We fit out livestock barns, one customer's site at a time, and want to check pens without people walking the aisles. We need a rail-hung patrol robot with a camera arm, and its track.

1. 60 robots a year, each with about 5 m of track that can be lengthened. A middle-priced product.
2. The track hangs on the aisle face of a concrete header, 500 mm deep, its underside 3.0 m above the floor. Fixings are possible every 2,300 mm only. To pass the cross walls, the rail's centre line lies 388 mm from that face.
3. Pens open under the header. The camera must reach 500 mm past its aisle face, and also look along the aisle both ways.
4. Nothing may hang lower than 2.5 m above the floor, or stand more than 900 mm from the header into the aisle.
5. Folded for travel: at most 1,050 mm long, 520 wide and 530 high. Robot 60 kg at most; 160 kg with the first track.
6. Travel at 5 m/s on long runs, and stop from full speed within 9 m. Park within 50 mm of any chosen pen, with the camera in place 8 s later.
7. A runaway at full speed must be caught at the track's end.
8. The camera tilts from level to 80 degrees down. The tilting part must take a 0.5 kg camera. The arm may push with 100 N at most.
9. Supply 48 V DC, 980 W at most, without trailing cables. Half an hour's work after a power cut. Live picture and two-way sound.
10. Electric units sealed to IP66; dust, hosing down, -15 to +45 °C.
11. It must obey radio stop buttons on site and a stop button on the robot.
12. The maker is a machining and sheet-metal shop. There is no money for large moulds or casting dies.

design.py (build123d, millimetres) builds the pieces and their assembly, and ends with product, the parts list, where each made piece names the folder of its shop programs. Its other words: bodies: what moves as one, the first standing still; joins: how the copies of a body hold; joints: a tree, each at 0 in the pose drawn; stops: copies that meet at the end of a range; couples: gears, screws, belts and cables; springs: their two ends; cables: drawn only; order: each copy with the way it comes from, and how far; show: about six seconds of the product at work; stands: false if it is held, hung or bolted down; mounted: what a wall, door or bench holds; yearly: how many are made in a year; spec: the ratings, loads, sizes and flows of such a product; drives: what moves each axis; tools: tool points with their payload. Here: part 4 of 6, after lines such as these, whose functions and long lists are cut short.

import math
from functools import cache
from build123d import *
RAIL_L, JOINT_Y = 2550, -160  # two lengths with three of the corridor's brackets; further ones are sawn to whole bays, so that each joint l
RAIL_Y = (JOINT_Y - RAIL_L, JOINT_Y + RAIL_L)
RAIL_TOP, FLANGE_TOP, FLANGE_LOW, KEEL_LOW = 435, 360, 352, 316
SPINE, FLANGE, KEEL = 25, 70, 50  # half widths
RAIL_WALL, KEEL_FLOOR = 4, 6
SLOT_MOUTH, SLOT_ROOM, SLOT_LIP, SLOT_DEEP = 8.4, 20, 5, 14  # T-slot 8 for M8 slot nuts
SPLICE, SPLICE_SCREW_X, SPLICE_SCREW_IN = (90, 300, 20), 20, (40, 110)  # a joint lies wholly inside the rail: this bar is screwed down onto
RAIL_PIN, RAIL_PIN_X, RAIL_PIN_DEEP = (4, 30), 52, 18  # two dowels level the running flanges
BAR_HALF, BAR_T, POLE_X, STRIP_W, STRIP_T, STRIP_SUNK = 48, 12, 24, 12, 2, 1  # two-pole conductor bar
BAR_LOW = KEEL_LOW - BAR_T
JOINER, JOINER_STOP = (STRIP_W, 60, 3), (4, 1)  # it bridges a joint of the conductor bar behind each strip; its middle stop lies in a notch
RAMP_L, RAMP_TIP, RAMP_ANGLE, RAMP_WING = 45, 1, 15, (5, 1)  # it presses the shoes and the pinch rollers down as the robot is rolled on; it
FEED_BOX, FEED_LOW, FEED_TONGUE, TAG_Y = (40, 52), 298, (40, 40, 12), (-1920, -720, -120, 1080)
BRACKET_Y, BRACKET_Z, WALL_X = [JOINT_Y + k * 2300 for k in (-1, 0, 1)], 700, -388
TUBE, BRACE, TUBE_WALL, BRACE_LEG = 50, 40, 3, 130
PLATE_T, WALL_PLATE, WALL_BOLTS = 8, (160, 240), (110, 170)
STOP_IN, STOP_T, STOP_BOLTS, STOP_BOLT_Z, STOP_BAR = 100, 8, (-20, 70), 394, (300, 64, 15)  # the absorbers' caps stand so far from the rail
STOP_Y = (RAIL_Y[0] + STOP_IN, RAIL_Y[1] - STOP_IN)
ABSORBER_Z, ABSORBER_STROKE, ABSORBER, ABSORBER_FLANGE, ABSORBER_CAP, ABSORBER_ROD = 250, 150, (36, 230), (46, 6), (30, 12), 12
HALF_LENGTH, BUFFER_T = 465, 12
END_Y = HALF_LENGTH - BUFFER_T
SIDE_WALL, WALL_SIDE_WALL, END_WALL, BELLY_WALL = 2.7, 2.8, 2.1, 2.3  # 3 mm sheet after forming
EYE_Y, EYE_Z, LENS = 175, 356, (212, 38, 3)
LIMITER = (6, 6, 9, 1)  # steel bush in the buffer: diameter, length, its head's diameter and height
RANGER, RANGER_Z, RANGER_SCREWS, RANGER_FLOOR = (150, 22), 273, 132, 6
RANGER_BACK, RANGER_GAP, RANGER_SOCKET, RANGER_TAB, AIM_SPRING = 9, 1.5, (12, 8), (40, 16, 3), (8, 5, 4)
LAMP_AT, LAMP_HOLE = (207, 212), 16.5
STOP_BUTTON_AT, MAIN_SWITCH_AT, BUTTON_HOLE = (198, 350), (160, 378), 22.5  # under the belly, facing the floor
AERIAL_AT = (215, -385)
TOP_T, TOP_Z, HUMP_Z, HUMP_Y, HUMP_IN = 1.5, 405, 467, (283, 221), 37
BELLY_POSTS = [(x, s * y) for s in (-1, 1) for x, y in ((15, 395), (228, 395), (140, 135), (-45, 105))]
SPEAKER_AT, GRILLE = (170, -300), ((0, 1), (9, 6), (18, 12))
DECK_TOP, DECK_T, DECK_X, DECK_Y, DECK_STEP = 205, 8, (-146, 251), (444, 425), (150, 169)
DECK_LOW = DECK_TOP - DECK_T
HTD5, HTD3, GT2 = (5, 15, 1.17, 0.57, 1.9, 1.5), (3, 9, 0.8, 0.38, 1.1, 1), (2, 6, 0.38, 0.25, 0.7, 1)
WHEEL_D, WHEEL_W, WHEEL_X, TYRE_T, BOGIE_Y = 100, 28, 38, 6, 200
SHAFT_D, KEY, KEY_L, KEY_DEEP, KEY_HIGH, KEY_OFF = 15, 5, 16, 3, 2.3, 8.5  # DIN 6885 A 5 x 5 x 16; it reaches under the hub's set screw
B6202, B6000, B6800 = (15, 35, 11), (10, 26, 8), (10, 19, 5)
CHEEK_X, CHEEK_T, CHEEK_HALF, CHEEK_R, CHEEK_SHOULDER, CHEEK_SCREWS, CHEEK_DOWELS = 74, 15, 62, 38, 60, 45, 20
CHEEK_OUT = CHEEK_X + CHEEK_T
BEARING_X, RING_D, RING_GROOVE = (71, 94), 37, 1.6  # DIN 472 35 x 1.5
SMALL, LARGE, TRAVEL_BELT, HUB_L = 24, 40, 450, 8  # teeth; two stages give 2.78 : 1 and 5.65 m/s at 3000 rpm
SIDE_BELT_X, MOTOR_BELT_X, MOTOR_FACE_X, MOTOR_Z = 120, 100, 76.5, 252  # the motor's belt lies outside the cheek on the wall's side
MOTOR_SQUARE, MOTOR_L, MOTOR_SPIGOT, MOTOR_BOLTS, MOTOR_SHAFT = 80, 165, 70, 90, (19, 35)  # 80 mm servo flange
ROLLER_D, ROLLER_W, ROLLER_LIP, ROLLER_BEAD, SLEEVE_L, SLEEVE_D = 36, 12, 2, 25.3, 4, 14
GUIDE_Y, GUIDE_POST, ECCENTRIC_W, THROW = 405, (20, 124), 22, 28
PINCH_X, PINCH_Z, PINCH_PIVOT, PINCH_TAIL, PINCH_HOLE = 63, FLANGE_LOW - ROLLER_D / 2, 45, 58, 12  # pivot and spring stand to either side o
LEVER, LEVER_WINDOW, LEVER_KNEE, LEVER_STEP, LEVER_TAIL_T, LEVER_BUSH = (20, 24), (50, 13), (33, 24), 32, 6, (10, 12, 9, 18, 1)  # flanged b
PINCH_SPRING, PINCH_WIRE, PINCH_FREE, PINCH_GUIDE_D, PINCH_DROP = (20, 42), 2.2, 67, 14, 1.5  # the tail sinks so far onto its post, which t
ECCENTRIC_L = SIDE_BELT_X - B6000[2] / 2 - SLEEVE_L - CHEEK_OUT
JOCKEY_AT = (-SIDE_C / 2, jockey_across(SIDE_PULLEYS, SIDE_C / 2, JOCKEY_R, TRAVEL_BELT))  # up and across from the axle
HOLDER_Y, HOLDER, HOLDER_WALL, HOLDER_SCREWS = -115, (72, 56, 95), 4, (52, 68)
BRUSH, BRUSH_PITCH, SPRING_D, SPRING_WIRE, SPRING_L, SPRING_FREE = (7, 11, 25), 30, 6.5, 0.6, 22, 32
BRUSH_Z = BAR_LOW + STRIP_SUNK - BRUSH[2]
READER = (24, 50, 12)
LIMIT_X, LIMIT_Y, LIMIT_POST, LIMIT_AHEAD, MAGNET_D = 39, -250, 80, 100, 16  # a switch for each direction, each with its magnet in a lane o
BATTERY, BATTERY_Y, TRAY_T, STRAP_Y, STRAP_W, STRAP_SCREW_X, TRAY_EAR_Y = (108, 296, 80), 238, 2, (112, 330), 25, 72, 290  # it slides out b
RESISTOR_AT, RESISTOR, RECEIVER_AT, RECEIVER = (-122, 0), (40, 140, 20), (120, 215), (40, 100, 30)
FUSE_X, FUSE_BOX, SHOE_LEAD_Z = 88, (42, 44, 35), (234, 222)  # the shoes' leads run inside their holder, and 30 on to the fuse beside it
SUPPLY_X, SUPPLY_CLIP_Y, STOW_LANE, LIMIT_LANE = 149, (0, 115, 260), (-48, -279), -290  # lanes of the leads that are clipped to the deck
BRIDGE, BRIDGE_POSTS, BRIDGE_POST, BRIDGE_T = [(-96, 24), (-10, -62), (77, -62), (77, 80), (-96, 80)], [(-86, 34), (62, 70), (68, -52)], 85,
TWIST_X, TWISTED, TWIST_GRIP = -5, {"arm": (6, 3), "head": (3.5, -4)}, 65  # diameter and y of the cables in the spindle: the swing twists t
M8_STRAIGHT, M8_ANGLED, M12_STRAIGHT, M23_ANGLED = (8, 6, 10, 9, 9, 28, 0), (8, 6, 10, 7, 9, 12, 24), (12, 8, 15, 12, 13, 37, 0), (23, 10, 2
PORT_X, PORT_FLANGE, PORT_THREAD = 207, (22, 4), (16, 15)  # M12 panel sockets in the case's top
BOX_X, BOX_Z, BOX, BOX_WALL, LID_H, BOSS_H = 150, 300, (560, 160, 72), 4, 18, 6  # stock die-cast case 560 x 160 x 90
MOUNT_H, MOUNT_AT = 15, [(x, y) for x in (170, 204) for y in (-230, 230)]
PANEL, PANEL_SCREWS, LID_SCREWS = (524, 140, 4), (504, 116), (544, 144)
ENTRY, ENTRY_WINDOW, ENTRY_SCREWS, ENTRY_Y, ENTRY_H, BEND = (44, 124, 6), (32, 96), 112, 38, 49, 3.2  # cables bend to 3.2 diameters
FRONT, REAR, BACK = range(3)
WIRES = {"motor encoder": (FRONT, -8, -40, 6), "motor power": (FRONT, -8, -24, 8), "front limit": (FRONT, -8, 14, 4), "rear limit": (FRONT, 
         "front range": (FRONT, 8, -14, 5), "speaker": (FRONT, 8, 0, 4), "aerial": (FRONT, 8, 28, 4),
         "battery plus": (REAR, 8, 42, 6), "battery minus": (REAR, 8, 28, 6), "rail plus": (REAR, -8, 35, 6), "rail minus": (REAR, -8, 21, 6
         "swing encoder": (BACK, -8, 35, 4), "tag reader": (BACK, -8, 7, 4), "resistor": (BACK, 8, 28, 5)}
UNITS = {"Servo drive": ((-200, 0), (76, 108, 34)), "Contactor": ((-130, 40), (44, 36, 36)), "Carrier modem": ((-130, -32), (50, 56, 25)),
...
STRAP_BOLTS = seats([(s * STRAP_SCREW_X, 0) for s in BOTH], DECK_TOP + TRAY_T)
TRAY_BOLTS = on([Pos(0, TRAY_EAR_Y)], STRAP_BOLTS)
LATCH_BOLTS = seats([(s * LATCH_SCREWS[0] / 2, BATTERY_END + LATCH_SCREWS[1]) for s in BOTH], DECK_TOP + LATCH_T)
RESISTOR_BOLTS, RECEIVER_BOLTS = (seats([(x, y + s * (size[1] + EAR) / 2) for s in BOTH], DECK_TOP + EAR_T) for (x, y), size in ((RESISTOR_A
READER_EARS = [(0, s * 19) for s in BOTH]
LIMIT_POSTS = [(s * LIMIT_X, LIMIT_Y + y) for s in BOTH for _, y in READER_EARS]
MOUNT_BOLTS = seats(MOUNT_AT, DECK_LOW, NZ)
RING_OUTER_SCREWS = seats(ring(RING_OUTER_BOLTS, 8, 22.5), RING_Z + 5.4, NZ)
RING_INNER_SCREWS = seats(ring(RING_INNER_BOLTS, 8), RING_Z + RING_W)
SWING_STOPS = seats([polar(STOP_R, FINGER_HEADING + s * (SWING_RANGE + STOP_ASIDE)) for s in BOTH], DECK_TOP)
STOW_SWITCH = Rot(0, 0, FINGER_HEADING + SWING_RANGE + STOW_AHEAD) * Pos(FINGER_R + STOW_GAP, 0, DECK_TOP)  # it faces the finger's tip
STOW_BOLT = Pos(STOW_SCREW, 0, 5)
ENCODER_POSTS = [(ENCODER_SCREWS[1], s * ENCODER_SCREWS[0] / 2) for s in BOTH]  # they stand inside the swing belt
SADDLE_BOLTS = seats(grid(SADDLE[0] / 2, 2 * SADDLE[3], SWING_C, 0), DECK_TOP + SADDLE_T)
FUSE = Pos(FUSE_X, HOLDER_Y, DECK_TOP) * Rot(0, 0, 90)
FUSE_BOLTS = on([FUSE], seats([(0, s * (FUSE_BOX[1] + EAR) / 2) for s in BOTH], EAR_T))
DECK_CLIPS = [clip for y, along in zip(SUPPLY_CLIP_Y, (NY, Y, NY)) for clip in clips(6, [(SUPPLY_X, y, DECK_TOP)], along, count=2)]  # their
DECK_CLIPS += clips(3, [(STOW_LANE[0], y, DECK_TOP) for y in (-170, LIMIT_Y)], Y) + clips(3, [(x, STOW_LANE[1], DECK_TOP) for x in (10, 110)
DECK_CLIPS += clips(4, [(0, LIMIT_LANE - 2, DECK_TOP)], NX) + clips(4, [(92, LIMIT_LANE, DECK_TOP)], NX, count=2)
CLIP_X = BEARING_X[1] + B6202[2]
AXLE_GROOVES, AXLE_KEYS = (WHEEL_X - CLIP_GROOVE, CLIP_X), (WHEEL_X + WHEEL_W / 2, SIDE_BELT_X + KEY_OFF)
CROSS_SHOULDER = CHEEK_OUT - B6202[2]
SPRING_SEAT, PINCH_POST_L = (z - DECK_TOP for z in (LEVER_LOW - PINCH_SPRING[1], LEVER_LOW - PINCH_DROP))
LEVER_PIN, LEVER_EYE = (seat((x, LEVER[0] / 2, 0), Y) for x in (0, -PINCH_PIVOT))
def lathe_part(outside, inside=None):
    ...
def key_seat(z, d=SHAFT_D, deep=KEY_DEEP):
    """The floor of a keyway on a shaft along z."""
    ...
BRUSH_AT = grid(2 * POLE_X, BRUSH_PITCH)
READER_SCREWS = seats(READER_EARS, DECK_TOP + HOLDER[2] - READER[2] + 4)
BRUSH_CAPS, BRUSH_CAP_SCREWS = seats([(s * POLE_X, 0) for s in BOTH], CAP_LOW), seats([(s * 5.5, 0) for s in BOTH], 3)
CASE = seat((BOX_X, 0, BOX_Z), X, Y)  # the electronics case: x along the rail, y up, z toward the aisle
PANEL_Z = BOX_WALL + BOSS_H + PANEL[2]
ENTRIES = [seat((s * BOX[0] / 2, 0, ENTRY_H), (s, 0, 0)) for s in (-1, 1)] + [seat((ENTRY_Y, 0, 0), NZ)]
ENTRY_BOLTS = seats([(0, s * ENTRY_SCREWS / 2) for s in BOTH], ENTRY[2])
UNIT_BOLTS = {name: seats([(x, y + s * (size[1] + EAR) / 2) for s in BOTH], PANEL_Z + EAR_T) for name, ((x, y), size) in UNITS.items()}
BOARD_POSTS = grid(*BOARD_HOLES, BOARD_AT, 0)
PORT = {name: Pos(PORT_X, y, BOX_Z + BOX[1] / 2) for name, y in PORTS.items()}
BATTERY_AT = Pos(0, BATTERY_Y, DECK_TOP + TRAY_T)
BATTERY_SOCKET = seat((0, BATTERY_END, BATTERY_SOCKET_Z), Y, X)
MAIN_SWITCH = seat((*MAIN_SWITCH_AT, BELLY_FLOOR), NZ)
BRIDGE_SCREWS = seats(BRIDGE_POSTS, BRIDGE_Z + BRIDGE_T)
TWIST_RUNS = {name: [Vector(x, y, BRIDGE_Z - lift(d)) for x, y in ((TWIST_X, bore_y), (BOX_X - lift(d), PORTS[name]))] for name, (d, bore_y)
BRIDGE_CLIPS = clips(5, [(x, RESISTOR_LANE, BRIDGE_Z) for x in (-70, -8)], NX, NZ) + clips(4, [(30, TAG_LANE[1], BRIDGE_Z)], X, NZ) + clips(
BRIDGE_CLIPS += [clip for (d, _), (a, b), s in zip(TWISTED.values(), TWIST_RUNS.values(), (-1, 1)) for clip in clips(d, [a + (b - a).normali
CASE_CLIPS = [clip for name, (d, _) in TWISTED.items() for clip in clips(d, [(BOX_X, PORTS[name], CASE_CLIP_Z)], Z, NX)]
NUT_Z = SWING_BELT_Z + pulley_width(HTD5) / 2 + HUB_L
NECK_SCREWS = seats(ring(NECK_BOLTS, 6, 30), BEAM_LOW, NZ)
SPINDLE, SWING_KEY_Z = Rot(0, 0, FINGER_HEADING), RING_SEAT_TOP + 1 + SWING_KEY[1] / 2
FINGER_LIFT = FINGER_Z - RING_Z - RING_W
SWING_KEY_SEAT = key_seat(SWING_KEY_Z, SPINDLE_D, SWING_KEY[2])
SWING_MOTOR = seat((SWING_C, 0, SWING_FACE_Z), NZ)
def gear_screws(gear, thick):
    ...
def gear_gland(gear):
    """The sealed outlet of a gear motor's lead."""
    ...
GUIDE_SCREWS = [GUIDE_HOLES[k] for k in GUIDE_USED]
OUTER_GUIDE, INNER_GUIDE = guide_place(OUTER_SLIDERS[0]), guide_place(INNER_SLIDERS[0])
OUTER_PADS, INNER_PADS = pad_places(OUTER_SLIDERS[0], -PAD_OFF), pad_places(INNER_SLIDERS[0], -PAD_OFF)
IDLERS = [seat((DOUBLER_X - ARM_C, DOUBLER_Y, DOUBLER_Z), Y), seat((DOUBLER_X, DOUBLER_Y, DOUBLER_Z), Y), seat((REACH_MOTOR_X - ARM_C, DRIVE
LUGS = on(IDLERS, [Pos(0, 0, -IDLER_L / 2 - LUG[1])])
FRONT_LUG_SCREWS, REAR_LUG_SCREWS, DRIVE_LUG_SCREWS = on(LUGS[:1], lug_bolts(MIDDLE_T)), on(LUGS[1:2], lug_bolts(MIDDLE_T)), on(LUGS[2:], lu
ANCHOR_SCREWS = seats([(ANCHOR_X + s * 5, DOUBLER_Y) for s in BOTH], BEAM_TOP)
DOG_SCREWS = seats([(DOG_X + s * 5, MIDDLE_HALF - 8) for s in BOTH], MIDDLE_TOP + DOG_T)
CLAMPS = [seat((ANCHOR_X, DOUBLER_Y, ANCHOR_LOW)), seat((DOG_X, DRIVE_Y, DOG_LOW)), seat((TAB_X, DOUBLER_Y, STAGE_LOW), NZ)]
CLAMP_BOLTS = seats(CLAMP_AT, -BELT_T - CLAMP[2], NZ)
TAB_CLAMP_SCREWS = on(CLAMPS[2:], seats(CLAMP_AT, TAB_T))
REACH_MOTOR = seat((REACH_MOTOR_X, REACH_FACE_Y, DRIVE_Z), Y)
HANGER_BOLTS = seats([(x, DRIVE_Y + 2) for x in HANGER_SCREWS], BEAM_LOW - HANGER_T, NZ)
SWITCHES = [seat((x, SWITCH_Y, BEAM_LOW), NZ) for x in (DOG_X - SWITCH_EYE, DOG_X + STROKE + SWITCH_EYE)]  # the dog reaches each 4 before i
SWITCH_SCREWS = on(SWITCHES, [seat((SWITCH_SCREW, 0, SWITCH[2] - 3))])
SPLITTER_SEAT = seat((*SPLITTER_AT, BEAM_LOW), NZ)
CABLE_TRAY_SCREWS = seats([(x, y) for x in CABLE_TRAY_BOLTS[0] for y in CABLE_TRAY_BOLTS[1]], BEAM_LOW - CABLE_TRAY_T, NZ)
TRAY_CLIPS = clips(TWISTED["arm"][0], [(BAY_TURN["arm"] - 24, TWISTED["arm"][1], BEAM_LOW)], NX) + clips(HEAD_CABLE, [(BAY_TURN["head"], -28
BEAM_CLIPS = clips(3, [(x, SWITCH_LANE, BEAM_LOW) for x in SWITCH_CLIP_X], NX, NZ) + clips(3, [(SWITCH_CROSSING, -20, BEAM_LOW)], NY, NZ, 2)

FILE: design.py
def clamp_half(low, high):
    """Screwed together behind the duct, the halves squeeze the head's cable, and their flared mouth leads it into its loop. With both off, the cable's plug passes the duct."""
    (long, flare), bore = DUCT_CLAMP, HEAD_CABLE - SQUEEZE
    mouth = seat((DUCT_X[1] + long, DUCT_CLAMP_Y, LOOP_Z), X)
    block(DUCT_X[1], DUCT_X[1] + long, -STAGE_W / 2, STAGE_W / 2, low, high)
    drill([mouth], bore, long)
    with Locations(mouth):
        Cone(bore / 2, HEAD_CABLE, flare, align=DOWN, mode=CUT)
    drill(DUCT_CLAMP_SCREWS, CLEAR[3], DUCT_H)
    drill(DUCT_CLAMP_SCREWS, 6.5, DUCT_H, -DUCT_H)


@cache
def make_duct_clamp():
    with BuildPart() as clamp:
        clamp_half(LOOP_Z, STAGE_LOW)
    return clamp.part


@cache
def make_clamp_cap():
    with BuildPart() as clamp:
        clamp_half(DUCT_LOW, LOOP_Z)
    return clamp.part


@cache
def make_glide_tape():
    with BuildPart() as tape:
        block(*GLIDE[:4], MIDDLE_LOW + SHEATH_T, MIDDLE_LOW + SHEATH_T + GLIDE[4])
    return tape.part


@cache
def make_splitter():
    long, wide, high = SPLITTER
    with BuildPart() as splitter:
        extrude(outline(corners(-long / 2, long / 2, -wide / 2, wide / 2), 3), amount=high)
        disc(CLEAR[3], 0, high, CUT)
        disc(6, high - 4, high, CUT)
    return splitter.part


@cache
def make_wiper():
    with BuildPart() as wiper:
        across_x(outline(corners(-STAGE_W / 2 - 8, STAGE_W / 2 + 8, MIDDLE_LOW + SHEATH_T + SEAM, STAGE_TOP + 8), 3), 0, WIPER_T)
        block(0, WIPER_T, -STAGE_W / 2, STAGE_W / 2, DUCT_LOW, STAGE_TOP, CUT)
    return wiper.part


# ================================================================ head
JOURNAL_Y = CASE_HALF + 0.5
TILT_SHAFT_OUTSIDE = [(B6800[0] - 1, -JOURNAL_Y - B6800[2]), (B6800[0] + 0.01, 0.5 - JOURNAL_Y - B6800[2]), (B6800[0] + 0.01, -JOURNAL_Y), (TILT_SHAFT_D, -JOURNAL_Y)]
TILT_SHAFT_OUTSIDE += [(d, -z) for d, z in TILT_SHAFT_OUTSIDE[::-1]]
TILT_SHAFT = DRUM * seat((0, 0, 0), Y)


@cache
def make_tilt_shaft():
    with BuildPart() as pivot:
        lathe_part(TILT_SHAFT_OUTSIDE)
        drill(into(TILT_SHAFT, on([DRUM], DRUM_HOLES)), 3.8, 20)
    return pivot.part

@cache
def make_camera():
    """The lamps lie right behind the window; the lens looks past it through a sealed black tube, which keeps their glare out."""
    count, circle, d = IR_LAMPS
    glass = SNOUT_L - WINDOW[1] - 1 - CAMERA_Z
    with BuildPart() as camera:
        block(-23, 23, -12, 12, 0, 1.6)
        disc(BARREL_D, 1.6, glass - 2)
        boss(seats(ring(circle, count), glass - 0.5), d, 1.5)
        disc(LENS_TUBE, glass - 2, glass + WINDOW[1] + 0.5)
        drill(into(Pos(0, 0, CAMERA_Z), CAMERA_HOLES), CLEAR[3], 1.6)
    return camera.part


@cache
def make_window():
    with BuildPart() as window:
        disc(WINDOW[0], 0, WINDOW[1])
        disc(LENS_TUBE + 1, 0, WINDOW[1], CUT)
    return window.part


@cache
def make_servo():
    with BuildPart() as servo:
        extrude(Plane.XY.offset(-26.7) * outline(corners(-30.3, 10.1, -10, 10), 1), amount=36.7)
        extrude(outline(corners(-37.35, 17.15, -10, 10), 1.6), amount=2.5)
        disc(13, 10, 11.6)
        disc(6.1, 8, 11.6, CUT)
        drill(seats(SERVO_HOLES, 2.5), 4.4, 2.5)
    return servo.part


@cache
def make_servo_output():
    with BuildPart() as spline:
        disc(5.9, 8, 15.4)
        disc(3, 9.6, 15.4, CUT)
    return spline.part


@cache
def make_servo_pulley():
    half = pulley_width(GT2) / 2
    with BuildPart() as wheel:
        add(pulley(GT2, TILT_TEETH[1], CLEAR[3]))
        disc(9, -half - 2, -half)
        disc(5.9, -half - 2, SERVO_Y + 15.4 - TILT_BELT_Y, CUT)  # 25-tooth spline
        disc(6.2, -1.5, half, CUT)
    return wheel.part


@cache
def make_head_node():
    """Its aluminium case is screwed to the far fork on heat-sink paste; its leads leave the other face."""
    (x, z), (long, high, _) = NODE_AT, NODE
    with BuildPart() as node:
        across_y(outline(corners(x - long / 2, x + long / 2, z - high / 2, z + high / 2), 3), NODE_FACE, CASE_HALF)
        drill(NODE_SCREWS, 3, 8, FORK_T)
    return node.part


# ================================================================ where each copy goes, in the order of assembly
AT, BODIES, JOINS, JOINTS, STANDARD = {}, {"track": []}, [], [], {}
HERE, CARRIAGE = [Pos()], "carriage"
SCREW_KINDS = {"Cap screw": "ISO4762 M", "Button screw": "ISO7380 M", "Sunk screw": "ISO10642 M", "Set screw": "ISO4026 M", "Tapping screw": "TAPPING "}


def xyz(vector):
    return [round(v, 4) + 0.0 for v in vector]


def point(place, local=(0, 0, 0)):
    return xyz((place * Pos(*local)).position)


def heading(place, local=Z):
    return xyz((place * Pos(*local)).position - place.position)


def lay(name, places, body):
    """Places further copies of a piece on a body, and gives their names."""
    known = AT.setdefault(name, [])
    copies = [f"{name}-{len(known) + k + 1}" for k in range(len(places))]
    known += places
    BODIES.setdefault(body, []).extend(copies)
    return copies


def last(name):
    return f"{name}-{len(AT[name])}"


def put(name, places, body, travel=0, way=Z, join=None, **how):
    """Steps that bring copies in from a side of their own (way); join is (kind, the piece whose last copy holds them)."""
    steps = {}
    for copy, place in zip(lay(name, places, body), places):
        side = heading(place, way)
        steps.setdefault(tuple(side), {"put": [], **({"from": side, "travel": travel} if travel else {}), **how})["put"].append(copy)
        if join:
            JOINS.append([copy, last(join[1]), join[0]])
    return list(steps.values())


def pair(first, second, place, travel, way=Z):
    """The two parts of a bought unit, each (name, body), go in together."""
    return [{"put": [lay(name, [place], body)[0] for name, body in (first, second)], "from": heading(place, way), "travel": travel}]


def group(name, steps, side, travel):
    """What is built aside first, and then comes in from that side."""
    return [{"group": name, "steps": steps}, {"put": [f"@{name}"], "from": list(side), "travel": travel}]


def screws(kind, size, length, places, body, sunk_by=0):
    name = f"{kind} {SCREW_KINDS[kind][-1].strip()}{size}x{length}"
    STANDARD[name] = {"bought": f"{SCREW_KINDS[kind]}{size}x{length}"}
    return put(name, places, body, length + sunk_by + 1)


def cap(size, length, places, body=CARRIAGE):
    return screws("Cap screw", size, length, places, body)


def button(size, length, places, body=CARRIAGE):
    return screws("Button screw", size, length, places, body)


def sunk(size, length, places, body):
    return screws("Sunk screw", size, length, places, body)


def tapping(size, length, places, body):
    return screws("Tapping screw", size, length, places, body)


def washed(washer, screw, size, length, places, body=CARRIAGE):
    return put(washer, places, body, 3) + screw(size, length, [up(p, WASHERS[washer][2]) for p in places], body)


def p_clip_name(size):
    return f"P-clip {'2x' * (size[1] - 1)}{size[0]:g}"


def p_clips(row, body):
    """Each is opened, laid round its cable and screwed down."""
    return [step for size, place in row for step in put(p_clip_name(size), [place], body, 10)] + button(3, 6, clip_screws(row), body)


def behind(places, depth):
    """The places on the far side of a wall, facing the other way."""
    return [up(p, -depth) * Rot(180, 0, 0) for p in places]


def grub(size, length, hub, tip, height, body):
    """A set screw along the hub's x, with its tip at that radius."""
    return screws("Set screw", size, length, [hub * seat((tip + length, 0, height), X)], body, 11)


def spin(body, carrier, place):
    JOINTS.append({"name": body, "type": "hinge", "on": carrier, "moves": body, "at": point(place), "axis": heading(place)})


def up(place, z):
    return place * Pos(0, 0, z)


def bearing(kind, place, inner, outer, seated, travel, way=Z, join="press"):
    steps = pair((f"Inner ring {kind}", inner), (f"Outer ring {kind}", outer), place, travel, way)
    JOINS.append([last(f"Outer ring {kind}"), last(seated), join])
    return steps


def shaft_bearing(shaft_name, place, body, kind=6202, outer=CARRIAGE):
    """It is pressed on by its inner ring, up to the shaft's shoulder or the spacer."""
    steps = pair((f"Inner ring {kind}", body), (f"Outer ring {kind}", outer), place, 75)
    JOINS.append([last(f"Inner ring {kind}"), last(shaft_name), "press"])
    return steps


def thread_belt(name, first, second, body):
    """It is slipped slack over its pulleys, which lie at first and second, and tightened afterwards."""
    return put(name, [seat(point(first), heading(first), xyz(second.position - first.position))], body, in_place="threaded")


def keyed_pulley(name, place, body, travel=35):
    """A pulley of the running gear, with the key that it slides over and the screw that holds it."""
    return (put("Key", [place * key_seat(KEY_OFF)], body, 6) + put(name, [place], body, travel)
            + grub(5, 6, place, SHAFT_D / 2 + KEY - KEY_DEEP, (pulley_width(HTD5) + HUB_L) / 2, body))


def roller(body, place, soft=False):
    """A roller on a shoulder screw that stands on that place."""
    middle = up(place, SLEEVE_L + B6000[2] / 2)
    spin(body, CARRIAGE, middle)
    steps = put("Roller sleeve", [place], CARRIAGE, 5)
    if soft:
        steps += pair(("Guide roller ring", CARRIAGE), ("Guide roller", body), middle, 5)
    else:
        steps += group(body, put("Roller", [middle], body) + bearing(6000, up(place, SLEEVE_L), CARRIAGE, body, "Roller", 12, join="snap"), heading(place), 5)
    return steps + put("Shoulder screw", [up(place, SLEEVE_L + B6000[2])], CARRIAGE, 30)


def pinch_lever(k):
    """The roller and its two spacers go into the lever's window, and a pin is pressed through them; the lever then hangs on its cheek."""
    lever, body, wheel = LEVERS[k], f"pinch lever {k + 1}", f"pinch roller {k + 1}"
    middle = up(lever * LEVER_PIN, -LEVER[0] / 2)
    JOINTS.append({"name": body, "type": "hinge", "on": CARRIAGE, "moves": body, "at": point(lever * LEVER_EYE), "axis": heading(lever, Y), "range": [0, PINCH_RANGE]})
    spin(wheel, body, middle)
    inside = put("Roller", [middle], wheel) + bearing(6000, up(middle, -B6000[2] / 2), body, wheel, "Roller", 12, join="snap")
    inside += put("Pinch spacer", [up(p, B6000[2] / 2) for p in [middle] + behind([middle], 0)], body, 5)
    steps = put("Pinch lever", [lever], body) + put("Lever bush", [lever * LEVER_EYE], body, 10, join=("press", "Pinch lever")) + group(wheel, inside, Z, 32)
    steps += put("Pinch pin", [up(middle, -LEVER[0] / 2)], body, 22, join=("press", "Pinch lever"))
    return group(body, steps, heading(lever, NY), 5) + put("Shoulder screw", [up(CHEEKS[k] * PIVOT_HOLE, SLEEVE_L + B6000[2])], CARRIAGE, 30)


def wheel_unit(k):
    """A cheek with its axle and wheel, and the roller under the flange."""
    axle, cheek, body = AXLES[k], CHEEKS[k], f"wheel {k + 1}"
    spin(body, CARRIAGE, up(axle, WHEEL_X + WHEEL_W / 2))
    steps = put("Cheek", [cheek], CARRIAGE) + put("Dowel", [p * Pos(0, 0, -DECK_T - 10) for p in on([cheek], CHEEK_PINS)], CARRIAGE, 12, join=("press", "Cheek"))
    steps += put("Bearing housing", [axle], CARRIAGE, 25) + cap(5, 20, on([axle], HOUSING_SCREWS))
    inside = put("Axle", [axle], body) + shaft_bearing("Axle", up(axle, BEARING_X[0]), body) + put("Bearing spacer", [up(axle, BEARING_X[0] + B6202[2])], body, 62)
    inside += shaft_bearing("Axle", up(axle, BEARING_X[1]), body) + put("Shaft circlip", [up(axle, CLIP_X)], body, 38, join=("snap", "Axle"))
    steps += group(f"axle {k + 1}", inside, heading(axle), 80) + put("Bore circlip", [up(axle, CLIP_X)], CARRIAGE, 38, join=("snap", "Bearing housing"))
    wheel = up(axle, WHEEL_X)
    steps += put("Key", [axle * key_seat(AXLE_KEYS[0])], body, 6)
    steps += group(body, put("Wheel hub", [wheel], body) + put("Tyre", [wheel], body, 30, join=("overmould", "Wheel hub")), heading(axle, NZ), 35)
    steps += put("Shaft circlip", [up(axle, WHEEL_X - 1)], body, 6, NZ, ("snap", "Axle"))
    return steps + (pinch_lever(k) if k < len(LEVERS) else roller(f"lift roller {k + 1}", cheek * LIFT_HOLE))


def cross_drive():
    """The cross shaft goes through the two front cheeks, which stand on the deck already."""
    body, near, far = "cross shaft", *(up(cross, CROSS_SHOULDER) for cross in CROSS)
    spin(body, CARRIAGE, CROSS[0])
    steps = group(body, put("Cross shaft", CROSS[:1], body) + shaft_bearing("Cross shaft", near, body), X, 240) + shaft_bearing("Cross shaft", far, body)
    for k, (axle, cheek, cross) in enumerate(zip(AXLES, CHEEKS, CROSS)):
        steps += put("Shaft circlip", [up(cross, CHEEK_OUT)], body, 55, join=("snap", "Cross shaft"))
        if k:  # the motor's belt runs on a pulley that lies between the circlip and the small pulley
            wheel = up(cross, MOTOR_BELT_X)
            steps += put("Key", [wheel * key_seat(0)], body, 6) + put("Cross pulley", [wheel], body, 55) + thread_belt("Travel belt", wheel, up(MOTOR, MOTOR_BELT_X), CARRIAGE)
        steps += keyed_pulley("Small pulley", up(cross, SIDE_BELT_X), body) + keyed_pulley("Large pulley", up(axle, SIDE_BELT_X), f"wheel {k + 1}")
        steps += thread_belt("Side belt", up(axle, SIDE_BELT_X), up(cross, SIDE_BELT_X), CARRIAGE)
        steps += put("Eccentric", [cheek * Pos(JOCKEY_AT[0] - THROW / 2, JOCKEY_AT[1], CHEEK_T)], CARRIAGE, 20, Y) + put("Eccentric bolt", [cheek * ECCENTRIC_HOLE], CARRIAGE, 36)
        steps += roller(f"jockey {k + 1}", cheek * Pos(*JOCKEY_AT, CHEEK_T + ECCENTRIC_L))
    return steps


def travel_drive():
    face, hub = up(MOTOR, MOTOR_FACE_X), up(MOTOR, MOTOR_BELT_X) * Rot(180, 0, 0)
    spin("travel motor", CARRIAGE, face)
    steps = pair(("Travel motor", CARRIAGE), ("Travel motor shaft", "travel motor"), face, 10) + put("Motor pulley", [hub], "travel motor", 35, NZ)
    steps += grub(5, 6, hub, MOTOR_SHAFT[0] / 2 + 2.5, (pulley_width(HTD5) + HUB_L) / 2, "travel motor")
    return steps + put("Motor plate", [face], CARRIAGE, 40) + cap(6, 20, on([face], MOTOR_SCREWS))


def collector():
    holder = Pos(0, HOLDER_Y)
    steps = put("Brush holder", [holder], CARRIAGE) + put("Brush spring", on([holder], seats(BRUSH_AT, BRUSH_Z - SPRING_L)), CARRIAGE, 40)
    steps += put("Brush", on([holder], seats(BRUSH_AT, BRUSH_Z)), CARRIAGE, 20)
    steps += put("Brush cap", on([holder], BRUSH_CAPS), CARRIAGE, 15) + tapping(2.9, 13, on(on([holder], BRUSH_CAPS), BRUSH_CAP_SCREWS), CARRIAGE)
    return steps + put("Tag reader", [up(holder, DECK_TOP + HOLDER[2] - READER[2])], CARRIAGE, 15) + tapping(2.9, 13, on([holder], READER_SCREWS), CARRIAGE)


def electronics_case():
    inside = lambda places: on([CASE], places)
    panel = put("Panel", [up(CASE, PANEL_Z - PANEL[2])], CARRIAGE)
    for name, (at, _) in UNITS.items():
        panel += put(name, inside(seats([at], PANEL_Z)), CARRIAGE, 10) + cap(4, 8, inside(UNIT_BOLTS[name]))
    panel += put("Board standoff", inside(seats(BOARD_POSTS, PANEL_Z)), CARRIAGE, 8) + put("Control board", inside(seats([(BOARD_AT, 0)], PANEL_Z + BOARD_LIFT)), CARRIAGE, 10)
    panel += cap(3, 6, inside(seats(BOARD_POSTS, PANEL_Z + BOARD_LIFT + BOARD[2])))
    steps = put("Case", [CASE], CARRIAGE) + put("Rubber mount", seats(MOUNT_AT, DECK_TOP), CARRIAGE, 12, NZ)
    steps += group("panel", panel, X, 70) + cap(4, 10, inside(seats(grid(*PANEL_SCREWS), PANEL_Z)))
    for side, place in zip(("Front", "Rear", "Back"), inside(ENTRIES)):
        steps += put(f"{side} entry plate", [place], CARRIAGE, 10) + button(4, 10, on([place], ENTRY_BOLTS))
    return steps + put("Case socket", list(PORT.values()), CARRIAGE, 17) + p_clips(CASE_CLIPS, CARRIAGE)


def port_plugs(*names):
    return put("Plug M12", [up(PORT[name], PORT_FLANGE[1]) for name in names], CARRIAGE, 10)


def gear_drive(name, carrier, place, gear, fixing, hub, profile):
    """A gear motor on the plate that was put before it, with its pulley."""
    body, (d, _, flat, _) = f"{name.lower()} motor", gear[4]
    spin(body, carrier, place)
    steps = pair((f"{name} motor", carrier), (f"{name} motor shaft", body), place, gear[4][1] + 5, NZ) + fixing
    steps += put(f"{name} pulley", [hub], body, 28, Z if heading(hub) == heading(place) else NZ)
    return steps + grub(4, 5, hub, flat - d / 2, (pulley_width(profile) + PINION_HUB) / 2, body)


def idler(k, body, carrier):
    spin(body, carrier, IDLERS[k])
    return pair(("Idler bush", carrier), ("Idler", body), IDLERS[k], 5) + button(5, 20, [up(IDLERS[k], IDLER_L / 2)], carrier)


def belt_clamp(name, k, body):
    """The plate slips in between the belt's runs."""
    return put(name, CLAMPS[k:k + 1], body, path=[[2 * v for v in heading(CLAMPS[k], NZ)], [0, math.copysign(25, CLAMPS[k].position.Y), 0]])


def stop_pad(place, body):
    return put("Stop pad", [place], body, 10) + button(4, 12, [up(place, PAD_H)], body)


def inner_stage():
    steps = put("Stage tube", HERE, "inner") + put("Slider", INNER_SLIDERS, "inner", 10, NZ) + cap(3, 5, INNER_SLIDER_SCREWS, "inner")
    steps += put("Cable duct", HERE, "inner", 10, NZ) + tapping(2.9, 9.5, DUCT_SCREWS, "inner")
    return steps + put("Duct clamp", HERE, "inner", 10, NZ) + put("Clamp cap", HERE, "inner", 10, NZ) + tapping(2.9, 25, DUCT_CLAMP_SCREWS, "inner")


def middle_stage():
    body = "middle"
    steps = put("Middle plate", HERE, body) + put("Slider", OUTER_SLIDERS, body, 10, NZ) + sunk(3, 8, [up(p, -1) for p in OUTER_SLIDER_SCREWS], body)
    steps += put("Guide rail", [INNER_GUIDE], body, 10) + cap(3, 8, on([INNER_GUIDE], GUIDE_SCREWS), body) + stop_pad(INNER_PADS[0], body)
    steps += put("Idler lug", LUGS[:2], body, 10, NX) + sunk(4, 16, FRONT_LUG_SCREWS, body) + cap(4, 16, REAR_LUG_SCREWS, body)
    steps += idler(0, "front idler", body) + idler(1, "rear idler", body) + thread_belt("Arm belt", *IDLERS[:2], body)
    steps += put("Belt anchor", CLAMPS[:1], "arm", 35) + belt_clamp("Clamp plate", 0, "arm") + cap(3, 12, on(CLAMPS[:1], CLAMP_BOLTS), "arm")
    steps += group("inner stage", inner_stage(), X, 1020) + stop_pad(INNER_PADS[1], body)
    steps += belt_clamp("Tapped clamp plate", 2, "inner") + put("Belt tab", HERE, "inner", 10, NZ) + tapping(2.9, 9.5, TAB_SCREWS, "inner") + cap(3, 8, TAB_CLAMP_SCREWS, "inner")
    sheath = put("Sheath", HERE, body) + put("Cable clip", CLIPS[1:], body, 10) + button(3, 10, behind(CLIP_HOLES[1:], CLIP_TAB[1] + SHEATH_T), body) + put("Lock nut M3", CLIP_HOLES[1:], body, 8)
    sheath += put("Glide tape", HERE, body, 5, join=("glue", "Sheath"))
    steps += group("sheath", sheath, NZ, 80) + button(3, 8, SHEATH_SCREWS, body) + put("Drive dog", HERE, body, 15) + sunk(3, 10, DOG_SCREWS, body)
    nose = put("Nose", HERE, body) + put("Wiper", [Pos(MIDDLE_X[0], 0)], body, 200, X, ("glue", "Nose"))
    return steps + group("nose", nose, NX, 740) + cap(3, 10, NOSE_HOLES, body)


def fork(name, s, carried=()):
    """Its hub cap slides over the bearing on the tilt shaft."""
    hub = seat((PIVOT[0], s * CASE_HALF, PIVOT[2]), (0, s, 0))
    steps = put(name, HERE, "inner") + put("Hub cap", [hub], "inner", 6, join=("glue", name))  # with retaining compound
    return group(name.lower(), [*steps, *carried], (0, s, 0), 15)


def head():
    body, wheel, driver = "inner", up(TILT_SHAFT, TILT_BELT_Y), up(SERVO, TILT_BELT_Y - SERVO_Y)
    spin("servo", body, SERVO)
    drum = put("Drum front", [DRUM], "head") + put("Camera", [up(DRUM, CAMERA_Z)], "head", 45, NZ) + tapping(2.9, 9.5, on([DRUM], CAMERA_HOLES), "head")
    drum += put("Window", [up(DRUM, SNOUT_L - WINDOW[1] - 1)], "head", 5, join=("glue", "Drum front")) + put("Tilt shaft", [TILT_SHAFT], "head", 10, into(TILT_SHAFT, [up(DRUM, -1)])[0].position)
    back = put("Drum back", [DRUM], "head") + put("Grommet", [DRUM * seat(LEAD_AT, NY)], "head", 6, join=("snap", "Drum back"))
    drum += group("drum back", back, heading(DRUM, NZ), 10) + tapping(3.5, 25, on([DRUM], DRUM_HOLES), "head") + put("Tilt pulley", [wheel], "head", 18, join=("press", "Tilt shaft"))
    for s in BOTH:
        drum += shaft_bearing("Tilt shaft", seat((PIVOT[0], s * JOURNAL_Y, PIVOT[2]), (0, s, 0)), "head", 6800, body)
    steps = put("Head case", HERE, body) + put("Insert", [up(p, -STAGE_WALL) for p in CASE_HOLES], body, 8, join=("press", "Head case"))  # melted in
    steps += put("Microphone", [MIC_SEAT], body, 12, join=("glue", "Head case"))
    steps += put("Head socket", [HEAD_SOCKET], body, 12) + put("Head socket nut", behind([HEAD_SOCKET], CASE_WALL), body, 8)
    steps += pair(("Servo", body), ("Servo output", "servo"), SERVO, 55) + tapping(2.9, 9.5, SERVO_SCREWS, body)
    steps += fork("Near fork", -1) + tapping(2.9, 13, NEAR_FORK_HOLES, body) + group("drum", drum, Y, 80)
    # the belt is looped over the far bearing, and comes onto the servo's spline together with its pulley
    steps += put("Servo pulley", [driver], "servo", 12) + thread_belt("Tilt belt", wheel, driver, body) + cap(3, 6, [up(driver, -1.5)], "servo")
    node = put("Head node", HERE, body, 10, NY) + button(3, 10, NODE_SCREWS, body)
    return steps + fork("Far fork", 1, node) + tapping(2.9, 13, FAR_FORK_HOLES, body)


def arm():
    body, hub = "arm", seat((REACH_MOTOR_X, DRIVE_Y, DRIVE_Z), NY)
    steps = put("Beam", HERE, body) + put("Spindle", [SPINDLE], body, 10) + sunk(6, 20, NECK_SCREWS, body)
    steps += put("Guide rail", [OUTER_GUIDE], body, 10) + cap(3, 8, on([OUTER_GUIDE], GUIDE_SCREWS), body) + stop_pad(OUTER_PADS[0], body)
    steps += put("Arm switch", SWITCHES, body, 10) + cap(3, 10, SWITCH_SCREWS, body)
    steps += put("Idler lug", LUGS[2:], body, 10, NX) + sunk(4, 20, DRIVE_LUG_SCREWS, body) + idler(2, "drive idler", body)
    steps += group("middle stage", middle_stage(), X, 1300) + sunk(4, 20, ANCHOR_SCREWS, body) + stop_pad(OUTER_PADS[1], body)
    steps += put("Cable tray", HERE, body, 10, NZ) + button(3, 8, CABLE_TRAY_SCREWS, body) + p_clips(TRAY_CLIPS + BEAM_CLIPS, body)
    drive = put("Motor hanger", HERE, body) + gear_drive("Reach", body, REACH_MOTOR, REACH_GEAR, cap(3, 8, on([REACH_MOTOR], gear_screws(REACH_GEAR, HANGER_T)), body), hub, HTD3)
    steps += group("reach drive", drive, NZ, 20) + cap(4, 12, HANGER_BOLTS, body) + put("Splitter", [SPLITTER_SEAT], body, 10) + cap(3, 16, [up(SPLITTER_SEAT, SPLITTER[2] - 4)], body)
    steps += thread_belt("Arm belt", IDLERS[2], hub, body) + belt_clamp("Clamp plate", 1, "middle") + cap(3, 12, on(CLAMPS[1:2], CLAMP_BOLTS), "middle")
    steps += group("head", head(), NX, 140) + cap(3, 8, CASE_HOLES, "inner")
    steps += put("Plug M8", [up(HEAD_SOCKET, 8)], "inner", 8) + put("Plug cover", HERE, "inner", 25, NZ) + screws("Tapping screw", 2.9, 9.5, PLUG_COVER_HOLES, "inner", DUCT_H)
    steps += put("Head cap", [Pos(CAP_X, 0, STAGE_TOP)], "inner", 10) + tapping(2.9, 13, CAP_HOLES, "inner")
    steps += put("Cable clip", CLIPS[:1], body, 10) + button(3, 8, CLIP_HOLES[:1], body) + put("Arm pan", HERE, body, 110, NZ) + button(4, 10, PAN_SCREWS, body)
    steps += put("Hatch", HERE, body, 10) + button(4, 8, seats(HATCH_SCREWS, BEAM_TOP + TOP_T), body)
    return steps + put("V-ring", [Pos(0, 0, BELLY_FLOOR - BELLY_WALL)], body, 130, join=("press", "Spindle"))  # stretched on


def swing():
    body = "arm"
    wheel, hub, encoder = up(SPINDLE, SWING_BELT_Z), seat((SWING_C, 0, SWING_BELT_Z), NZ), Pos(0, 0, ENCODER_Z)
    steps = group("arm", arm(), NZ, 150) + put("Swing key", [SPINDLE * SWING_KEY_SEAT], body, 7)
    steps += put("Finger spacer", [up(SPINDLE, FINGER_Z - FINGER_LIFT)], body, 80) + put("Stop finger", [up(SPINDLE, FINGER_Z)], body, 70)
    steps += sunk(5, 25, [up(p, FINGER_LIFT + FINGER_T) for p in RING_INNER_SCREWS], body) + put("Swing wheel", [wheel], body, 64) + put("Spindle nut", [up(SPINDLE, NUT_Z)], body, 35)
    drive = put("Swing saddle", HERE, CARRIAGE) + gear_drive("Swing", CARRIAGE, SWING_MOTOR, SWING_GEAR, sunk(4, 10, on([SWING_MOTOR], gear_screws(SWING_GEAR, SADDLE_T)), CARRIAGE), hub, HTD5)
    steps += thread_belt("Swing belt", wheel, hub, CARRIAGE) + group("swing drive", drive, Z, 60) + cap(5, 12, SADDLE_BOLTS)
    steps += put("Encoder standoff", seats(ENCODER_POSTS, DECK_TOP), CARRIAGE, 8) + pair(("Encoder reader", CARRIAGE), ("Encoder ring", body), encoder, 25)
    steps += grub(4, 5, encoder, TIP_D / 2, 14, body) + cap(3, 16, seats(ENCODER_POSTS, ENCODER_Z + 10)) + put("Bridge standoff", seats(BRIDGE_POSTS, DECK_TOP), CARRIAGE, 10)
    steps += group("cable bridge", put("Cable bridge", HERE, CARRIAGE) + p_clips(BRIDGE_CLIPS, CARRIAGE), Z, 20) + button(4, 10, BRIDGE_SCREWS)
    return steps + port_plugs("swing motor", "head", "arm")


def panel_part(name, place, nut, wall):
    """It goes through a cover from outside, and a nut draws it in."""
    return put(name, [place], CARRIAGE, 46) + put(nut, behind([place], wall), CARRIAGE, 46)


def range_unit(end):
    """It is aimed on the rail, before the end cover goes on."""
    place, bracket = on_end(end, 0, RANGER_Z), RANGE_BRACKETS[end]
    steps = put("Range bracket", [bracket], CARRIAGE) + put("Aim spring", on([place], AIM_SEATS), CARRIAGE, 5) + pair(("Range sensor", CARRIAGE), ("Range window", CARRIAGE), place, 12)
    JOINS.append([last("Range window"), last("Range sensor"), "glue"])  # by the sensor's maker
    steps += cap(4, 25, on([place], RANGER_HOLES)) + button(4, 12, [place * RANGER_TAB_HOLE]) + put("Angled plug M8", [RANGER_PLUGS[end]], CARRIAGE, 8)
    return group(f"{'rear' if end > 0 else 'front'} range sensor", steps, (0, end, 0), 40) + cap(5, 12, on([bracket], RANGE_BRACKET_SCREWS))

def belly():
    """Each half goes in from its end, under the screw heads, and is lifted and pushed home round the arm's neck."""
    front = put("Belly", HERE, CARRIAGE) + put("Speaker", [Pos(*SPEAKER_AT, BELLY_FLOOR)], CARRIAGE, 50, join=("glue", "Belly"))
    rear = put("Rear belly", HERE, CARRIAGE) + panel_part("Stop button", seat((*STOP_BUTTON_AT, BELLY_LOW), NZ), "Switch nut", BELLY_WALL)
    rear += put("Main switch", [MAIN_SWITCH], CARRIAGE, 25, NZ) + put("Switch nut", [up(MAIN_SWITCH, BELLY_WALL)], CARRIAGE, 22)
    steps = put("Belly standoff", seats(BELLY_POSTS, DECK_LOW, NZ), CARRIAGE, 10)
    for end, name, half in ((-1, "front belly", front), (1, "rear belly", rear)):
        steps += [{"group": name, "steps": half}, {"put": [f"@{name}"], "path": [[0, end * 30, 0], [0, 0, -12], [0, end * 430, 0]]}]
    return steps + washed("Thick washer M4", button, 4, 10, BELLY_SCREWS)


def covers():
    steps = []
    front = put("Front cover", HERE, CARRIAGE) + panel_part("Lamp", on_end(-1, *LAMP_AT), "Lamp nut", END_WALL) + put("Plug M8", [LAMP_PLUG], CARRIAGE, 8)
    for end, cover in ((-1, group("front cover", front, NY, 50)), (1, put("Rear cover", HERE, CARRIAGE, 50, Y))):
        bushes = [up(p, -END_WALL) for p in on(buffers(end), BUFFER_HOLES)]
        steps += cover + put("Buffer", buffers(end), CARRIAGE, 10)
        steps += put("Buffer bush", bushes, CARRIAGE, 15) + button(4, 16, [up(p, LIMITER[1] + LIMITER[3]) for p in bushes])
    shell = put("Aisle shell", HERE, CARRIAGE)
    for eye in EYES:
        shell += put("Light lens", [eye], CARRIAGE, 10, join=("glue", "Aisle shell")) + put("Light bar", [up(eye, LENS[2])], CARRIAGE, 10, join=("glue", "Light lens"))
    steps += group("aisle shell", shell, X, 40) + put("Wall shell", HERE, CARRIAGE, 25, NX) + washed("Washer M5", button, 5, 12, SIDE_SCREWS[1] + SIDE_SCREWS[-1])
    top = put("Aisle top", HERE, CARRIAGE) + panel_part("Aerial", Pos(*AERIAL_AT, TOP_Z), "Aerial nut", TOP_T)
    steps += port_plugs("front light", "rear light") + group("aisle top", top, Z, 80) + put("Wall top", HERE, CARRIAGE, 80) + button(4, 8, TOP_SCREWS[1] + TOP_SCREWS[-1])
    steps += put("Hood", HERE, "arm", path=[[-280, 0, 0], [0, 0, 120]]) + put("Tail", HERE, "arm", 290, X)
    return steps + screws("Button screw", 4, 16, [up(p, COVER_BOSS[1]) for p in HOOD_SCREWS + TAIL_SCREWS], "arm", 30)


def robot():
    steps = put("Deck", HERE, CARRIAGE) + pair(("Slew outer ring", CARRIAGE), ("Slew inner ring", "arm"), Pos(0, 0, RING_Z), 10, NZ) + cap(5, 16, RING_OUTER_SCREWS)
    steps += cap(8, 8, SWING_STOPS) + put("Stow switch", [STOW_SWITCH], CARRIAGE, 10) + cap(3, 10, [STOW_SWITCH * STOW_BOLT])
    steps += group("collector", collector(), Z, 10) + cap(4, 12, HOLDER_BOLTS)
    steps += put("Fuse box", [FUSE], CARRIAGE, 10) + cap(4, 10, FUSE_BOLTS) + p_clips(DECK_CLIPS, CARRIAGE)
    straps = [Pos(0, y) for y in STRAP_Y]
    steps += put("Battery tray", [Pos(0, BATTERY_Y)], CARRIAGE, 10) + put("Battery strap", straps, CARRIAGE, 10) + cap(5, 10, TRAY_BOLTS + on(straps, STRAP_BOLTS))
    steps += put("Brake resistor", [Pos(*RESISTOR_AT, DECK_TOP)], CARRIAGE, 10) + put("Stop receiver", [Pos(*RECEIVER_AT, DECK_TOP)], CARRIAGE, 10) + cap(4, 10, RESISTOR_BOLTS + RECEIVER_BOLTS)
    steps += put("Limit standoff", seats(LIMIT_POSTS, DECK_TOP), CARRIAGE, 10) + put("Limit switch", LIMIT_SWITCHES, CARRIAGE, 10) + cap(4, 10, on(LIMIT_SWITCHES, seats(READER_EARS, 4)))
    steps += put("Pinch post", seats(PINCH_POSTS, DECK_TOP), CARRIAGE, 10) + sunk(8, 20, seats(PINCH_POSTS, DECK_LOW, NZ), CARRIAGE)
    steps += put("Pinch spring", seats(PINCH_POSTS, DECK_TOP + SPRING_SEAT), CARRIAGE, 45)
    for k in range(len(AXLES)):
        steps += group(f"cheek {k + 1}", wheel_unit(k), Z, 100)
    steps += cap(8, 25, on(CHEEKS, CHEEK_BOLTS)) + put("Shoulder screw", seats(PINCH_POSTS, DECK_TOP + PINCH_POST_L + SLEEVE_L + B6000[2]), CARRIAGE, 30)
    steps += cross_drive() + group("travel drive", travel_drive(), X, 40) + washed("Thick washer M6", cap, 6, 20, MOTOR_PLATE_BOLTS)
    steps += put("Guide post", seats(GUIDES, DECK_TOP), CARRIAGE, 10) + washed("Washer M8", cap, 8, 20, GUIDE_BOLTS)
    for k, place in enumerate(seats(GUIDES, DECK_TOP + GUIDE_POST[1])):
        steps += roller(f"guide roller {k + 1}", place, soft=True)
    steps += group("electronics case", electronics_case(), Z, 20) + cap(4, 12, MOUNT_BOLTS)
    steps += put("Buffer post", BUFFER_POSTS, CARRIAGE, 30, Y) + sunk(6, 20, on(BUFFER_POSTS, BUFFER_POST_BOLTS), CARRIAGE) + put("Side post", POSTS, CARRIAGE, 70, X) + cap(5, 16, on(POSTS, POST_BOLTS))
    steps += swing() + belly() + put("Battery", [BATTERY_AT], CARRIAGE, 370, Y) + put("Battery stop", HERE, CARRIAGE, 70, Y) + cap(5, 10, LATCH_BOLTS) + put("Battery plug", [BATTERY_SOCKET], CARRIAGE, 15)
    steps += put("Case lid", [up(CASE, BOX[2])], CARRIAGE, 10) + cap(5, 30, on([CASE], seats(grid(*LID_SCREWS), BOX[2] + LID_H)))  # the leads are plugged in by now
    return steps + range_unit(-1) + range_unit(1) + covers()


def end_stop(k):
    body, place = "track", END_STOPS[k]
    steps = put("End stop", [place], body) + put("Stop cheek", [place * Pos(x, 0) for x in (SPINE, -SPINE - STOP_T)], body, 10, Y, ("weld", "End stop"))
    for mouth in on([place], ABSORBERS):
        rod = f"absorber {len(AT.get('Absorber', [])) + 1}"
        JOINTS.append({"name": rod, "type": "slide", "on": body, "moves": rod, "at": point(mouth), "axis": heading(mouth, NZ), "range": [0, ABSORBER_STROKE], "holds_by": "load"})
        steps += pair(("Absorber", body), ("Absorber rod", rod), mouth, ABSORBER[1] + 5) + put("Absorber nut", behind([mouth], STOP_BAR[2]), body, ABSORBER[1])
    steps += put("Target", [place], body, 10, NY) + button(5, 12, on([place], TARGET_HOLES), body)
    heads, washer = on([place], STOP_SCREWS), WASHERS["Washer M12"][2]
    tails = behind(heads, 2 * (SPINE + STOP_T))
    steps = put("Crush sleeve", [up(p, -STOP_T - 2 * SPINE) for p in heads], body, 2 * SPINE + 2) + group(f"end stop {k + 1}", steps, heading(place, Y), 160)
    steps += put("Washer M12", heads, body, 4) + put("Stop bolt", [up(p, washer) for p in heads], body, 92)
    return steps + put("Washer M12", tails, body, 24) + put("Lock nut M12", [up(p, washer) for p in tails], body, 22)


def rail_joint():
    """The second length slides on over the splice and the dowels of the first; nothing stands out where wheels, rollers and shoes pass."""
    body, (_, near), reach = "track", JOINT_ENDS, SPLICE[1] / 2 + 5
    steps = put("Rail", LENGTHS[:1], body) + put("Rail dowel", [up(p, -RAIL_PIN[1] / 2) for p in on([near], RAIL_PINS)], body, RAIL_PIN[1], join=("press", "Rail"))
    return steps + put("Splice", HERE, body, reach, Y) + put("Rail", LENGTHS[1:], body, reach, Y) + sunk(6, 20, on(JOINT_ENDS, SPLICE_SCREWS), body)


def conductor_bars(foot_screws):
    """What else the joined rail carries. The second bar is pushed onto the joiners that stand in the first."""
    body, steps = "track", []
    for y in sorted((p.position.Y for p in foot_screws), reverse=True):
        steps += put("Slot nut", [Pos(0, y, RAIL_TOP - SLOT_LIP)], body, y - RAIL_Y[0] + 15, NY)
    for length, side, travel, magnet in zip(LENGTHS, (NZ, Y), (10, JOINER[1]), LIMIT_MAGNETS):
        bar = lay("Conductor bar", [length], body) + lay("Conductor strip", on([length], seats([(s * POLE_X, 0) for s in BOTH], BAR_LOW + STRIP_SUNK)), body)
        JOINS.extend([strip, bar[0], "glue"] for strip in bar[1:])
        steps += [{"put": bar, "from": list(side), "travel": travel}] + sunk(5, 20, on([length], BAR_SCREWS), body)
        steps += put("Tag", seats([(0, y) for y in TAG_Y if 0 < y - length.position.Y < RAIL_L], BAR_LOW), body, 5, NZ, ("glue", "Conductor bar"))
        steps += put("Limit magnet", [magnet], body, 5, NZ, ("glue", "Conductor bar"))
        if side == NZ:
            steps += put("Bar joiner", seats([(s * POLE_X, JOINT_Y) for s in BOTH], BAR_LOW + STRIP_SUNK + STRIP_T), body, JOINER[1], Y)
    ramp = put("Entry ramp", HERE, body) + put("Ramp insert", [up(RAMP_SCREW, -BAR_T - KEEL_FLOOR)], body, 10, join=("press", "Entry ramp"))  # melted in
    return steps + group("ramp", ramp, NY, 45) + put("Feed box", HERE, body, 45, Y) + sunk(5, 30, on(TRACK_ENDS + JOINT_ENDS, [END_SCREW]), body)


def track():
    body, steps = "track", []
    for k, y in enumerate(BRACKET_Y):
        plate = seat((WALL_X, y, BRACKET_Z), X)
        bracket = put("Bracket arm", [up(plate, PLATE_T)], body) + put("Bracket post", [Pos(0, y, FOOT_TOP)], body, 20, NZ, ("weld", "Bracket arm"))
        bracket += put("Bracket brace", [seat((-TUBE / 2, y, BRACKET_Z - TUBE / 2 - BRACE_LEG), (-1, 0, 1), (1, 0, 1))], body, 20, NX, ("weld", "Bracket arm"))
        JOINS.append([last("Bracket brace"), last("Bracket post"), "weld"])
        bracket += put("Wall plate", [plate], body, 10, NZ, ("weld", "Bracket arm")) + put("Bracket foot", [Pos(0, y, RAIL_TOP)], body, 10, NZ, ("weld", "Bracket post"))
        holes = on([plate], WALL_HOLES)
        steps += group(f"bracket {k + 1}", bracket, X, 20) + put("Washer M12", holes, body, 4) + put("Wall bolt", [up(p, WASHERS["Washer M12"][2]) for p in holes], body, 62)
    foot_screws = on([Pos(0, y, RAIL_TOP) for y in BRACKET_Y], FOOT_SCREWS)
    steps += group("rail", rail_joint() + conductor_bars(foot_screws), NZ, 20) + washed("Washer M8", cap, 8, 22, foot_screws, body)
    steps += group("robot", robot(), NY, HALF_LENGTH - RAIL_Y[0] + RAMP_L + 10)
    return steps + end_stop(0) + end_stop(1)


EYES = [seat((POST_X[1], s * EYE_Y, EYE_Z), NX) for s in BOTH]
LIMIT_SWITCHES = [Pos(s * LIMIT_X, LIMIT_Y, DECK_TOP + LIMIT_POST) for s in BOTH]  # for the way to the front, and to the rear
RANGER_PLUGS = {end: seat((0, end * (END_Y - RANGER_BACK - RANGER_SOCKET[1]), RANGER_Z), (0, -end, 0), X) for end in BOTH}
LAMP_PLUG = behind([on_end(-1, *LAMP_AT)], 22)[0]
TRAVEL = (STOP_Y[0] + HALF_LENGTH, STOP_Y[1] - HALF_LENGTH)
LIMIT_MAGNETS = [Pos(s * LIMIT_X, LIMIT_Y + end + s * LIMIT_AHEAD, BAR_LOW) for end, s in zip(TRAVEL, BOTH)]
PINCH_RANGE = round(math.degrees(PINCH_DROP / (PINCH_PIVOT + PINCH_TAIL + PINCH_GUIDE_D / 2 - 0.5)), 2)
ORDER = track()


# ================================================================ cables, all
def rounded(route, radius):
    """Points with their directions along a route whose corners are bent to that radius."""
    route = [Vector(p) for p in route]
    ways = [(b - a).normalized() for a, b in zip(route, route[1:])]
    marks = [(route[0], ways[0])]
    for corner, before, after in zip(route[1:], ways, ways[1:]):
        lead = radius * math.tan(math.radians(before.get_angle(after)) / 2)
        marks += [(corner - before * lead, before), (corner + after * lead, after)]
    return marks + [(route[-1], ways[-1])]


def cable(d, colour, *legs):
    """Each leg is (body, route); from one leg to the next the cable hangs free."""
    return {"d": d, "finish": f"{colour} rubber", "through": [[body, xyz(p), xyz(way)] for body, route in legs for p, way in rounded(route, BEND * d)]}


def socket(name, up_by=0):
    x, y = SOCKETS[name]
    return BOX_X + PANEL_Z + BOARD_LIFT + BOARD[2], BOARD_AT + x, BOX_Z + y + up_by


def terminal(name, along=0, z=None):
    """A point on a unit's top."""
    (x, y), size = UNITS[name]
    return BOX_X + PANEL_Z + size[2], x + along, z or BOX_Z + y


def over(start, end, level):
    """Inside the case a cable rises to a level, crosses and comes down."""
    return [start, (level, *start[1:]), (level, *end[1:]), end]


def entry(name):
    """The cable's diameter, and the middle of its hole at the case's face."""
    side, across, height, d = WIRES[name]
    return d, point(CASE * ENTRIES[side], (across, height, 0))


def lead_in(name, colour, outside, end, level=None):
    """A cable from outside through its hole in the case; its last corner outside lies in line with the hole."""
    d, (x, y, z) = entry(name)
    if WIRES[name][0] == BACK:
        return cable(d, colour, (CARRIAGE, outside + [(level, y, z), (level, *end[1:]), end]))
    climb = [(x, 0.96 * y, z), (level, 0.8 * y, end[2])] if level else []
    return cable(d, colour, (CARRIAGE, outside + climb + [(level or x, *end[1:]), end]))


def before(name, distance):
    side, across, height, _ = WIRES[name]
    return point(CASE * ENTRIES[side], (across, height, distance))


def motor_lead(name, along, turn):
    d, (x, _, z) = entry(name)
    plug = point(up(MOTOR, MOTOR_FACE_X), (0, -MOTOR_SQUARE / 2 - 9, along))
    return cable(d, "orange", (CARRIAGE, [plug, (plug[0], turn, plug[2]), (x, turn, z), (x, UNITS["Servo drive"][0][0] - UNITS["Servo drive"][1][0] / 2, z)]))


def shoe_lead(x, y):
    z = SHOE_LEAD_Z[x < 0]
    return cable(3, "red" if x > 0 else "black", (CARRIAGE, [(x, HOLDER_Y + y, BRUSH_Z), (x, HOLDER_Y + y, z), (FUSE_X - FUSE_BOX[1] / 2, HOLDER_Y + y, z)]))


def supply_lane(s, end):
    """From the fuse box along the deck, past the swing gear: the plus lead (-1) or the minus lead (1)."""
    x, y, z = SUPPLY_X + 3 * s, HOLDER_Y - 8 * s, DECK_TOP + lift(6)
    return [(FUSE_X + FUSE_BOX[1] / 2, y, z + 8), (x, y, z + 2), (x, -40, z), (x, end, z)]


def limit_lead(name, switch, s):
    """It drops from its switch to the deck; both leads end in one plug."""
    x, y, z = point(switch, (0, -READER[1] / 2, 2))
    lane, low, hole = LIMIT_LANE + 2 * s, DECK_TOP + lift(4), before(name, 45)
    return lead_in(name, "yellow", [(x, y, z), (x, lane, z), (x, lane, low), (116 + 3 * s, lane, low), (150 + 3 * s, lane - 35, hole[2]), hole], socket("limits", -3 * s), 216)


def switch_lead(switch, s, *first):
    """The two run side by side round the guide rail's end, and across under the beam."""
    route = [*first, *((x + 1.5 * s, y + k * s) for x, y, k in ((265, 45.8, 1.5), (319.5, 45.8, 1.5), (319.5, 13, -0.7), (SWITCH_CROSSING, -3, -0.7), (SWITCH_CROSSING, -55, -1.5))), (SPLITTER_X[1], -55 - 1.5 * s)]
    return cable(3, "grey", ("arm", [point(switch, (SWITCH[0] - SWITCH_EYE, 0, 3)), *((x, y, BEAM_LOW - lift(3)) for x, y in route)]))


def to_port(name, level=442):
    """The end of a lead, over the case and down into its plug."""
    x, y, z = plug_end(up(PORT[name], PORT_FLANGE[1]), M12_STRAIGHT)
    return [(x, y, level), (x, y, z)]


def from_port(name, d, *route):
    """The tail of a socket in the case's top, on to the board."""
    start = point(PORT[name], (0, 0, -PORT_THREAD[1]))
    end = socket(name)
    return cable(d, "grey", (CARRIAGE, [start, *([(*start[:2], route[0][2]), *route] if route else [(*start[:2], end[2])]), (route[-1][0] if route else start[0], *end[1:]), end]))


def down_spindle(name):
    """The carriage's leg of a cable that twists in the spindle's bore."""
    bore, back = (tuple(p) for p in TWIST_RUNS[name])
    return CARRIAGE, [*to_port(name)[::-1], (*back[:2], to_port(name)[0][2]), back, bore, (*bore[:2], SPINDLE_TOP - 10)]


def on_tray(name, *then):
    """The arm's leg: it dips under the spindle's end, lies along the tray, and turns off in the bay."""
    d, y = TWISTED[name]
    z = BEAM_LOW + lift(d)
    return "arm", [(TWIST_X, y, BEAM_TOP + 12), (TWIST_X, y, BEAM_LOW + 1), (CABLE_TRAY[0] + 12, y, z), (BAY_TURN[name], y, z), (BAY_TURN[name], LOOP_Y + 1, z), *then]


UNDER_BEAM, REACH_GLAND, SWING_GLAND = BEAM_LOW - CLIP_LIFT, point(REACH_MOTOR * gear_gland(REACH_GEAR)), point(SWING_MOTOR * gear_gland(SWING_GEAR))
LOOP_LOW, LOOP_IN = -SHEATH_HALF - CLIP_LIFT, MIDDLE_HALF - CLIP_LIFT
